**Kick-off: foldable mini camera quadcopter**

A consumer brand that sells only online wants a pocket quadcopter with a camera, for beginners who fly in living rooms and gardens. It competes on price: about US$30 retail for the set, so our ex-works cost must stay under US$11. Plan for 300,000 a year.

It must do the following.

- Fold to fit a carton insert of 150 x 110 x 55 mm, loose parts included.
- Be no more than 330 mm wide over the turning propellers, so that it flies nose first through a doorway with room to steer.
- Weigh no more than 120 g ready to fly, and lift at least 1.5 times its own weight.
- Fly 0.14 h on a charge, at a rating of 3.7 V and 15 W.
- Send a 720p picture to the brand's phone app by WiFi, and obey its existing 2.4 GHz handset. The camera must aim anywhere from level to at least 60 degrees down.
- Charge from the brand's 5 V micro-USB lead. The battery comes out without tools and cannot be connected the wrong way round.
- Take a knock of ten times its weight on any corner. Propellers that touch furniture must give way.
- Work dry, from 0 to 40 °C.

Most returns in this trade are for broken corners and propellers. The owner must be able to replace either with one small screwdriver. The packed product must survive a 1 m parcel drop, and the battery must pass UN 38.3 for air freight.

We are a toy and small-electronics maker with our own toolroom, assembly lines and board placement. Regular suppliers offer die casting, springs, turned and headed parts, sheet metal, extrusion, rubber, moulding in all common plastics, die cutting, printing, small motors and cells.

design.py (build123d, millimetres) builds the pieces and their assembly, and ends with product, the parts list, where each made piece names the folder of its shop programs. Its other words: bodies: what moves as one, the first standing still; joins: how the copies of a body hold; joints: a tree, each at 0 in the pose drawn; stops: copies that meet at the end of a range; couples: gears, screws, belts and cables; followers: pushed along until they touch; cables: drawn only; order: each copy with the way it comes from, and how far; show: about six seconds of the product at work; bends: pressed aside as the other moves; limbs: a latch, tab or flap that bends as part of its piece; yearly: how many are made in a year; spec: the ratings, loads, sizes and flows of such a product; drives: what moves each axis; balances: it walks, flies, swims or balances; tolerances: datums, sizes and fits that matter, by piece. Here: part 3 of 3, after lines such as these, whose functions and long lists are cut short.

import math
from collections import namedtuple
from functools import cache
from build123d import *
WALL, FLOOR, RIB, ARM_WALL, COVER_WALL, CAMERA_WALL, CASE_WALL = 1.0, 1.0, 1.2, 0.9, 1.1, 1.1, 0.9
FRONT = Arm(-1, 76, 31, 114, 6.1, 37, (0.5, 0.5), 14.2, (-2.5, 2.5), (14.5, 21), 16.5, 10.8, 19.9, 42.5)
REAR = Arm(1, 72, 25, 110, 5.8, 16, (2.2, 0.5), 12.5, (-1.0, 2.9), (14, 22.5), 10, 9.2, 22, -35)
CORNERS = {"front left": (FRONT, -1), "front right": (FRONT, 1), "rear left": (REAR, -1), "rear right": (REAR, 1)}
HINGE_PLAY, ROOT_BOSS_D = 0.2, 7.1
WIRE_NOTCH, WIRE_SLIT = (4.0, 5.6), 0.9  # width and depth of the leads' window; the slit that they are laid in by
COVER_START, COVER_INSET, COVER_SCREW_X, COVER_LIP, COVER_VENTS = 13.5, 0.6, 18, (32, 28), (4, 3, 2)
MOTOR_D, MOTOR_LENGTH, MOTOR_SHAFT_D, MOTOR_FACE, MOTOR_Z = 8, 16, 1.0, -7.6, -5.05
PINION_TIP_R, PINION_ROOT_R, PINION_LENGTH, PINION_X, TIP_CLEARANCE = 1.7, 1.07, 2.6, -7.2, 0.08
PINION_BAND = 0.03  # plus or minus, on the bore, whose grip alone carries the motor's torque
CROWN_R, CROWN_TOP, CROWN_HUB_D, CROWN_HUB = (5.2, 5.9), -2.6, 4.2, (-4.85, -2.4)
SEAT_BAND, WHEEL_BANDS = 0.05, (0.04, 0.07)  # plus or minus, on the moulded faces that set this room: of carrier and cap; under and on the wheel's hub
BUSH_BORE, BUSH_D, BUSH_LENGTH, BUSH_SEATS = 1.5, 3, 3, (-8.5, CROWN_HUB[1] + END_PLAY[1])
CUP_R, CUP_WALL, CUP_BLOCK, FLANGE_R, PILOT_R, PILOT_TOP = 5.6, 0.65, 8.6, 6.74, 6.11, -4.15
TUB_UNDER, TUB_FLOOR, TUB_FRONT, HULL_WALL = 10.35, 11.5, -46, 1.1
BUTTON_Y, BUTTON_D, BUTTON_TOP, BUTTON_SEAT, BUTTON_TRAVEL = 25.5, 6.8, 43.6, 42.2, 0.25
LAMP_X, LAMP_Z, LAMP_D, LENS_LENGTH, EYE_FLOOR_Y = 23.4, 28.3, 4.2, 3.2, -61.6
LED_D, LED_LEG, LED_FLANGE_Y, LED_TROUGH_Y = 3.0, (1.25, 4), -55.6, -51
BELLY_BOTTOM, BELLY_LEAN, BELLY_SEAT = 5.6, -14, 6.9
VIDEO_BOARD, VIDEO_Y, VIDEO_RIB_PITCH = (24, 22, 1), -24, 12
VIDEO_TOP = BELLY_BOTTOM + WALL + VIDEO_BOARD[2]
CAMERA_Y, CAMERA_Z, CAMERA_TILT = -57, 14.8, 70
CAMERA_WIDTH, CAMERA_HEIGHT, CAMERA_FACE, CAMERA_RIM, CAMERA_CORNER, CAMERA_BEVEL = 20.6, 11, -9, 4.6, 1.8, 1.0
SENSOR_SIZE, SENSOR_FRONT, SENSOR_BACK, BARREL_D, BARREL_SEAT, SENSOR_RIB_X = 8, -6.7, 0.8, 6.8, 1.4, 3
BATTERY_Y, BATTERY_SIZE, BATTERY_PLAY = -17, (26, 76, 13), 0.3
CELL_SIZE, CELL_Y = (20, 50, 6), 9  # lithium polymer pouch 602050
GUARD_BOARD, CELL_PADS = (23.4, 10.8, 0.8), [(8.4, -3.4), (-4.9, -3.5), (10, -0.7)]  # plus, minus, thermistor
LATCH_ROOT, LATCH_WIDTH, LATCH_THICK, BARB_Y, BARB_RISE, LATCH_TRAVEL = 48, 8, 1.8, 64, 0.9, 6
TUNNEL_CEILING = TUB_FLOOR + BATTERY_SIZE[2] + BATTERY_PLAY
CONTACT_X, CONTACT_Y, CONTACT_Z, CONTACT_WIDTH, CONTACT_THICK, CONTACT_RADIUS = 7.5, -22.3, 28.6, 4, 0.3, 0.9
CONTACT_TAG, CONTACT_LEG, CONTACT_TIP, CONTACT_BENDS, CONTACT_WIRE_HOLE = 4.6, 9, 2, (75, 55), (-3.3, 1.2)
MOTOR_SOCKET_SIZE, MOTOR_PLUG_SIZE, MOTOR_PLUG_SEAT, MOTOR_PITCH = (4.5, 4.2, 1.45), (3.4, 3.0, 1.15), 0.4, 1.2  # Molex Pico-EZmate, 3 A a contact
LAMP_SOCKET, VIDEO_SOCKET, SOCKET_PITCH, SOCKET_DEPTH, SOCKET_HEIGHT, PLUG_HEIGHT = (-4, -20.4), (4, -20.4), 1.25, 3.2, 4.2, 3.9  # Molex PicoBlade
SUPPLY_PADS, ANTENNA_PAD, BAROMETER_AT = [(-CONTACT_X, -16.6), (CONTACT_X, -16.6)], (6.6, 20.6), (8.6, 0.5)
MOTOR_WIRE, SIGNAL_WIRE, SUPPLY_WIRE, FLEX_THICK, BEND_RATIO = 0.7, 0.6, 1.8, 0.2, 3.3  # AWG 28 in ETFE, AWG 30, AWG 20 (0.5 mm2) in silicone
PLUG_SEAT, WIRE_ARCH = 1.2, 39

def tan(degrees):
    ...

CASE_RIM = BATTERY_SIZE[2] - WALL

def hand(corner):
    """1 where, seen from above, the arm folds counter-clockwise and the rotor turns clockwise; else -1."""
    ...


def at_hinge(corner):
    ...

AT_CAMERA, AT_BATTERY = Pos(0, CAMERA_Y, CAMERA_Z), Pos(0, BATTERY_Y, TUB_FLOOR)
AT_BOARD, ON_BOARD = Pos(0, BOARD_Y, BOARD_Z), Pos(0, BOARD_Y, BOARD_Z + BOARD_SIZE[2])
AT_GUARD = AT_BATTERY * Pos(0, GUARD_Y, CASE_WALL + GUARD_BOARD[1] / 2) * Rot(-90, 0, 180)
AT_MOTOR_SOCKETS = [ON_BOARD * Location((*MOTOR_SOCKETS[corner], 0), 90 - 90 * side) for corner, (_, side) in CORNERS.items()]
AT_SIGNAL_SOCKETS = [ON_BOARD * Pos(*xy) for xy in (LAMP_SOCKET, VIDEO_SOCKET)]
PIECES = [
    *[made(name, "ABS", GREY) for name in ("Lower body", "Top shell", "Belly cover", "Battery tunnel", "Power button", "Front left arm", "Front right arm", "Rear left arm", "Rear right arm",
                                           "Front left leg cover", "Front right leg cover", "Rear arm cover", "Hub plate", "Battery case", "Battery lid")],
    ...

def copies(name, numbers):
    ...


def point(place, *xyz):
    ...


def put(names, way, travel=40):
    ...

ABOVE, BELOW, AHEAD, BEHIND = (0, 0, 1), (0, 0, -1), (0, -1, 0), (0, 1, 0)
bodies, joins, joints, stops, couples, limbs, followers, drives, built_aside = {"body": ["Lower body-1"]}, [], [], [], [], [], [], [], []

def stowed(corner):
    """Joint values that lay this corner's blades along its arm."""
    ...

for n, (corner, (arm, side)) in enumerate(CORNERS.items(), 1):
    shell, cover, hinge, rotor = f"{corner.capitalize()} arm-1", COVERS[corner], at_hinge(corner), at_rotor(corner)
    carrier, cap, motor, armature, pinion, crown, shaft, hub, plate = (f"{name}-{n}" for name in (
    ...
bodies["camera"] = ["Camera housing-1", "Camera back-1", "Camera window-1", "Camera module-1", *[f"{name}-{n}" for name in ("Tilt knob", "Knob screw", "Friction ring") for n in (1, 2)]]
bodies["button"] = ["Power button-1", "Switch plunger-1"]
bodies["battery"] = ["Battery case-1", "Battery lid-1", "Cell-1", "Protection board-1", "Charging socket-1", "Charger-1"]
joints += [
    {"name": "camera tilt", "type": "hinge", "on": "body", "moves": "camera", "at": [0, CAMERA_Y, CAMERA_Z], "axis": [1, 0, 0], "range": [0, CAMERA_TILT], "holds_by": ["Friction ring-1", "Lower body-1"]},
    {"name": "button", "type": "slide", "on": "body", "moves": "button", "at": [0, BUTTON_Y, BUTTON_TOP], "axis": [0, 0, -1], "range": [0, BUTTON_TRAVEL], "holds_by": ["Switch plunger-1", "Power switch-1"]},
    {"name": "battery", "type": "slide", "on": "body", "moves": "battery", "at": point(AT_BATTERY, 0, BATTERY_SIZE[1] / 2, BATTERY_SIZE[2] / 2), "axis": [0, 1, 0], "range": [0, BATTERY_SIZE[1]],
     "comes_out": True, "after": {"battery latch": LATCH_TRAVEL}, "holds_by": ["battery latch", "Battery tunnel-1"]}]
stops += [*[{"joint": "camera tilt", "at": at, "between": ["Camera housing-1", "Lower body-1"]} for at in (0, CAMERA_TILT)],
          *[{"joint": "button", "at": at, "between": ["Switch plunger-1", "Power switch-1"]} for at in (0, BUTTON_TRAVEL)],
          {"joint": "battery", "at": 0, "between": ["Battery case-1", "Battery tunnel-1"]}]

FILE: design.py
limbs.append({"name": "battery latch", "of": "Battery lid-1", "box": [[-LATCH_WIDTH / 2 - 0.3, LATCH_ROOT + 0.5, CASE_RIM - 1], [LATCH_WIDTH / 2 + 0.3, BATTERY_SIZE[1] + 1, BATTERY_SIZE[2] + 2]],
              "at": point(AT_BATTERY, 0, LATCH_ROOT + 0.5, BATTERY_SIZE[2] - LATCH_THICK / 2), "axis": [-1, 0, 0], "range": [0, LATCH_TRAVEL]})
SOCKETS = [*copies("Motor socket", range(1, 5)), *copies("Signal socket", (1, 2))]
PLUGS = [socket.replace("socket", "plug") for socket in SOCKETS]
joins += [*[[f"{name}-{n}", "Lower body-1", "glue"] for name in ("Lamp lens", "LED") for n in (1, 2)],
          ["Power button-1", "Switch plunger-1", "press"],
          ["Camera window-1", "Camera housing-1", "glue"], ["Camera back-1", "Camera housing-1", "glue"], ["Camera module-1", "Camera back-1", "glue"],
          ["Video board-1", "Belly cover-1", "glue"], ["Cell-1", "Battery case-1", "glue"],  # double-sided tape
          ["Barometer foam-1", "Top shell-1", "glue"],  # its self-adhesive face sticks to the roof; its bare, open-celled face presses on the sensor
          *[[part, "Flight board-1", "solder"] for part in ("Power switch-1", "Receiver-1", *SOCKETS)],
          *[[part, "Protection board-1", "solder"] for part in ("Charging socket-1", "Charger-1")],
          *[[plug, socket, "press"] for plug, socket in zip(PLUGS, SOCKETS)],  # the maker's friction lock, which a hand unplugs
          ["Battery lid-1", "Battery case-1", "weld"]]  # ultrasonic, on a ridge along the rim that melts away
order = [
    *built_aside,
    {"group": "camera back", "steps": [{"put": ["Camera back-1"]}, put("Camera module-1", AHEAD, 10)]},
    {"group": "camera", "steps": [{"put": ["Camera housing-1"]}, put("Camera window-1", AHEAD, 6), put("@camera back", BEHIND, 15)]},
    *[{"group": f"knob {n}", "steps": [{"put": [f"Tilt knob-{n}"]}, put(f"Friction ring-{n}", (way, 0, 0), 8)]} for n, way in ((1, -1), (2, 1))],
    {"group": "board", "steps": [{"put": ["Flight board-1"]}, put([*SOCKETS, "Receiver-1"], ABOVE, 10),
                                 put(["Power switch-1", "Switch plunger-1"], ABOVE, 10)]},
    {"group": "belly", "steps": [{"put": ["Belly cover-1"]}, put("Video board-1", ABOVE, 10)]},
    {"group": "guard", "steps": [{"put": ["Protection board-1"]}, put(["Charging socket-1", "Charger-1"], BEHIND, 10)]},
    {"group": "battery", "steps": [{"put": ["Battery case-1"]}, put("Cell-1", ABOVE, 15), put("@guard", ABOVE, 15), put("Battery lid-1", ABOVE, 10)]},
    {"group": "top", "steps": [{"put": ["Top shell-1"]}, put("Barometer foam-1", BELOW, 30)]},
    {"put": ["Lower body-1"]},
    put(copies("Lamp lens", (1, 2)), AHEAD, 15), {"put": copies("LED", (1, 2)), "path": [[0, 4.4, 0], [0, 0, 15]]},
    put("Battery tunnel-1", ABOVE), put(copies("Tunnel screw", (1, 2)), ABOVE, 15),
    put(copies("Battery contact", (1, 2)), ABOVE, 20), put(copies("Contact screw", (1, 2)), ABOVE, 15),
    put("@board", ABOVE, 15), put(copies("Board screw", (1, 2)), ABOVE, 15), put("Power button-1", ABOVE, 10),
    put("@camera", BELOW, 25), put("@knob 1", (1, 0, 0), 20), put("@knob 2", (-1, 0, 0), 20),
    put("Knob screw-1", (1, 0, 0), 12), put("Knob screw-2", (-1, 0, 0), 12),
    put("@belly", BELOW, 15), put(copies("Belly screw", range(1, 5)), BELOW, 15),
    *[put(f"@{corner} arm", ABOVE) for corner in reversed(CORNERS)],
    put(PLUGS, ABOVE, 10),
    put("@top", ABOVE), put(copies("Shell screw", range(1, 7)), BELOW, 20),
    *[put(f"@{corner} propeller", ABOVE, 15) for corner in CORNERS],
    put("@battery", BEHIND, 80)]


def bent(body, d, *corners):
    """Places and headings of a wire that runs through these corners, each rounded to the least radius that it bears."""
    corners = [Vector(corner) for corner in corners]
    ways = [(b - a).normalized() for a, b in zip(corners, corners[1:])]
    stations = [(corners[0], ways[0])]
    for corner, before, after in zip(corners[1:], ways, ways[1:]):
        short = BEND_RATIO * d * tan(before.get_angle(after) / 2)
        stations += [(corner - before * short, before), (corner + after * short, after)]
    return [(body, at, way) for at, way in (*stations, (corners[-1], ways[-1]))]


def cable(d, colour, stations):
    return {"d": d, "finish": f"{colour} plastic", "through": [[body, [round(v, 3) for v in at], [round(v, 3) for v in way]] for body, at, way in stations]}


def into_plug(socket, pin, pins):
    """The last two corners of a wire that comes down into a plug."""
    x, y, z = point(socket, (pin - (pins - 1) / 2) * SOCKET_PITCH, 0, PLUG_SEAT + PLUG_HEIGHT)
    return (x, y, WIRE_ARCH), (x, y, z)


def motor_lead(corner, socket, pin):
    """From the motor along the channel, round the hinge boss and out of the notch; a loop in the body takes up the fold."""
    (arm, side), hinge = CORNERS[corner], at_hinge(corner)
    z, back = -WIRE_NOTCH[1] + 0.8 + pin * (MOTOR_WIRE + 0.05), arm.length + MOTOR_FACE - MOTOR_LENGTH
    r, low = (ROOT_BOSS_D / 2 + arm.half - ARM_WALL - 0.1) / 2, z - 2.1
    way = [((back, 0, MOTOR_Z + (2 * pin - 1) * 1.2), (-1, 0, 0)), ((COVER_SCREW_X, -2.4, low), (-1, 0, 0)), ((arm.bulkhead - 0.5, 1.8, low), (-1, 0.45, 0)), ((0, r, z), (-1, 0, 0)),
           ((-0.8 * r, 0.6 * r, z), (-0.6, -0.8, 0)), ((-0.8 * r - 3.3, 0.6 * r - 4.4, z), (-0.6, -0.8, 0))]
    flip = lambda x, y, z: (x, hand(corner) * y, z)
    in_arm = [(f"{corner} arm", point(hinge, *flip(*at)), (Vector(point(hinge, *flip(*heading))) - hinge.position).normalized()) for at, heading in way]
    step = pin * (MOTOR_WIRE + 0.1)
    x, y, z = point(socket, MOTOR_PLUG_SIZE[0] / 2, side * arm.way * (0.5 - pin) * MOTOR_PITCH, MOTOR_PLUG_SEAT + MOTOR_PLUG_SIZE[2] / 2)
    if arm is FRONT:
        loop = [(15.6, -31, 35.4 + step), (15.6, -35, 36.2 + step), (10.6, -35, 37 + step), (10.6, -22, 37 + step), (15.2 + step, -13, 34 + step)]
    else:
        loop = [(15.8 + step, 39, 19.5 + step), (15.8 + step, 39, 30 + step), (12.5 + step, 31, 36 + step), (15.2 + step, 22, 34 + step)]
    return [*in_arm, *bent("body", MOTOR_WIRE, *[(side * a, b, c) for a, b, c in (*loop, (15.2 + step, y, z))], (x, y, z))]


# Rails, all from the cell (3.7 V, 3.4 A in hover, 11.1 A at the peak) by way of its protection board, the two contacts and the supply leads:
#   battery rail, 3.7 V 10.8 A: four motors, each on a low-side MOSFET and a shunt of the flight board, through its own plug and pair of leads;
#     the controller reads each shunt, limits that motor to 2.7 A (7 mN m at the rotor), and stops all four if one stays at the limit for 0.3 s (a blocked rotor);
#   switched rail, 3.7 V 0.3 A, which the button latches on: two lamps on a MOSFET (lamp leads), video board (video lead, with the serial link);
#   3.0 V 0.1 A from a regulator on the switched rail: controller, gyro and accelerometer, barometer and receiver, all on the flight board;
#   3.3 V 0.06 A from the video board: camera (flat cable). There are no brakes or encoders; the handset's stop key cuts the motors.
#   charging, with the pack taken out: 5 V 0.3 A from the micro-USB socket, by way of the charger on the protection board, which reads the thermistor.
# Clockwise rotors have a CW motor, red on plus and blue on its MOSFET; the other two a CCW motor, white on plus and black on its MOSFET.
cables = [cable(MOTOR_WIRE, (("black", "white"), ("red", "blue"))[hand(corner) > 0][pin], motor_lead(corner, socket, pin)) for corner, socket in zip(CORNERS, AT_MOTOR_SOCKETS) for pin in (0, 1)]
# lamp leads, video lead, supply leads, and the cell's two poles and thermistor
for pin, (side, leg) in enumerate((side, leg) for side in (-1, 1) for leg in (-1, 1)):
    x, (arch, top) = side * LAMP_X + leg * LED_LEG[0], into_plug(AT_SIGNAL_SOCKETS[0], pin, 4)
    cables.append(cable(SIGNAL_WIRE, ("red", "black")[pin % 2], bent("body", SIGNAL_WIRE, (x, LED_FLANGE_Y + LED_LEG[1], LAMP_Z), (x, -49 + side * leg * 0.6, LAMP_Z + 0.2),
                                                                   (arch[0], -39 + side * leg * 0.6, 31), (arch[0], -20, WIRE_ARCH), arch, top)))
for pin, colour in enumerate(("black", "red", "yellow", "white")):
    arch, top = into_plug(AT_SIGNAL_SOCKETS[1], pin, 4)
    cables.append(cable(SIGNAL_WIRE, colour, bent("body", SIGNAL_WIRE, (arch[0], VIDEO_Y - 5.5, VIDEO_TOP), (arch[0], VIDEO_Y - 5.5, 33), (arch[0], -20, WIRE_ARCH), arch, top)))
for (x, y), colour in zip(SUPPLY_PADS, ("red", "black")):
    tag, pad = (x, CONTACT_Y + CONTACT_WIRE_HOLE[0], CONTACT_Z + CONTACT_THICK), point(ON_BOARD, x, y, 0)
    cables.append(cable(SUPPLY_WIRE, colour, bent("body", SUPPLY_WIRE, tag, (*tag[:2], WIRE_ARCH - 1), (*pad[:2], WIRE_ARCH - 1), pad)))
for at, d, colour in zip(CELL_PADS, (SUPPLY_WIRE, SUPPLY_WIRE, SIGNAL_WIRE), ("red", "black", "white")):
    x, y, z = point(AT_GUARD, *at, GUARD_BOARD[2])
    cables.append(cable(d, colour, bent("battery", d, (0.9 * x, BATTERY_Y + CELL_Y, z), (x, y, z))))
# the camera's flat cable, with a loop for the tilt; the open-ended antenna wires of receiver and video board, each a quarter wave of 31 mm
flex_z, antenna = CAMERA_Z - SENSOR_SIZE / 2 + FLEX_THICK, point(ON_BOARD, *ANTENNA_PAD, 0)

cables += [
    cable(FLEX_THICK, "#b8741a", [*bent("camera", FLEX_THICK, (0, CAMERA_Y + SENSOR_BACK, flex_z), (0, CAMERA_Y + CAMERA_RIM + CAMERA_WALL, flex_z)),
                                  *bent("body", FLEX_THICK, (0, TUB_FRONT - 2.4, 19), (0, TUB_FRONT - 2.4, 21), (0, TUB_FRONT - 0.6, 21), (0, TUB_FRONT - 0.6, TUB_UNDER - 0.9),
                                        (0, TUB_FRONT + 5, TUB_UNDER - 0.9), (0, VIDEO_Y - 14, VIDEO_TOP + 0.6), (0, VIDEO_Y - VIDEO_BOARD[1] / 2 + 0.3, VIDEO_TOP + 0.6))]),
    cable(SIGNAL_WIRE, "black", bent("body", SIGNAL_WIRE, antenna, (*antenna[:2], 37), (antenna[0], 42, 37), (antenna[0], 46.5, TUNNEL_CEILING + WALL + SIGNAL_WIRE / 2))),
    cable(SIGNAL_WIRE, "grey", bent("body", SIGNAL_WIRE, (-9, VIDEO_Y + 5, VIDEO_TOP + SIGNAL_WIRE / 2), (-9, VIDEO_Y + 14, VIDEO_TOP + SIGNAL_WIRE / 2), (-7, VIDEO_Y + 36, BELLY_BOTTOM + WALL + SIGNAL_WIRE / 2)))]

ROTORS, SPUN = [f"{corner} rotor" for corner in CORNERS], 2880
STOWED = {name: value + (SPUN if name in ROTORS else 0) for corner in CORNERS for name, value in stowed(corner).items()}
FOLDS = [{f"{corner} fold": arm.fold for corner, (its, _) in CORNERS.items() if its is arm} for arm in (REAR, FRONT)]
SHOULDER_R, SKIRT_R = (BUSH_BORE + BUSH_D) / 4 + 0.1, (PILOT_R + FLANGE_R) / 2
tolerances = {name: {"features": [{"at": [0, round(r, 3), round(z, 3)], "place": band} for r, z, band in faces]} for name, faces in {
    "Motor carrier": [(SKIRT_R, MOTOR_Z, SEAT_BAND), (SHOULDER_R, BUSH_SEATS[0], SEAT_BAND)],
    "Pod cap": [(SKIRT_R, MOTOR_Z, SEAT_BAND), (SHOULDER_R, BUSH_SEATS[1] + BUSH_LENGTH, SEAT_BAND)],
    "Crown wheel": [(SHOULDER_R, z, band) for z, band in zip(CROWN_HUB, WHEEL_BANDS)]}.items()}
tolerances["Pinion"] = {"features": [{"at": [0, 0, PINION_LENGTH / 2], "size": [-PINION_BAND, PINION_BAND]}]}
product = {
    "name": "Folding mini camera quadcopter",
    "yearly": 300000,
    "pieces": {name: piece for entry in PIECES for name, piece in entry.items()},
    "bodies": bodies, "joins": joins, "joints": joints, "stops": stops, "couples": couples, "limbs": limbs, "followers": followers, "drives": drives,
    "bends": [[contact, "Protection board-1"] for contact in copies("Battery contact", (1, 2))],
    "tolerances": tolerances,
    "cables": cables,
    "order": order,
    "balances": True,
    "show": [{"move": {"button": BUTTON_TRAVEL}, "seconds": 0.2},
             {"light": True, "move": {"button": 0}, "seconds": 0.2},
             {"move": {**dict.fromkeys(ROTORS, SPUN / 2), "camera tilt": CAMERA_TILT}, "seconds": 1.5, "steady": True},
             {"move": {**dict.fromkeys(ROTORS, SPUN), "camera tilt": 0}, "seconds": 1.5, "steady": True},
             {"move": STOWED, "seconds": 0.7},
             *[{"move": fold, "seconds": 0.7} for fold in FOLDS],
             *[{"move": dict.fromkeys(fold, 0), "seconds": 0.5} for fold in FOLDS[::-1]],
             {"move": {name: SPUN + 360 if name in ROTORS else 0 for name in STOWED}, "seconds": 0.6}],
    "spec": {"grams": 91,
             "volts": 3.7, "watts": 15, "run_hours": 0.14},
}
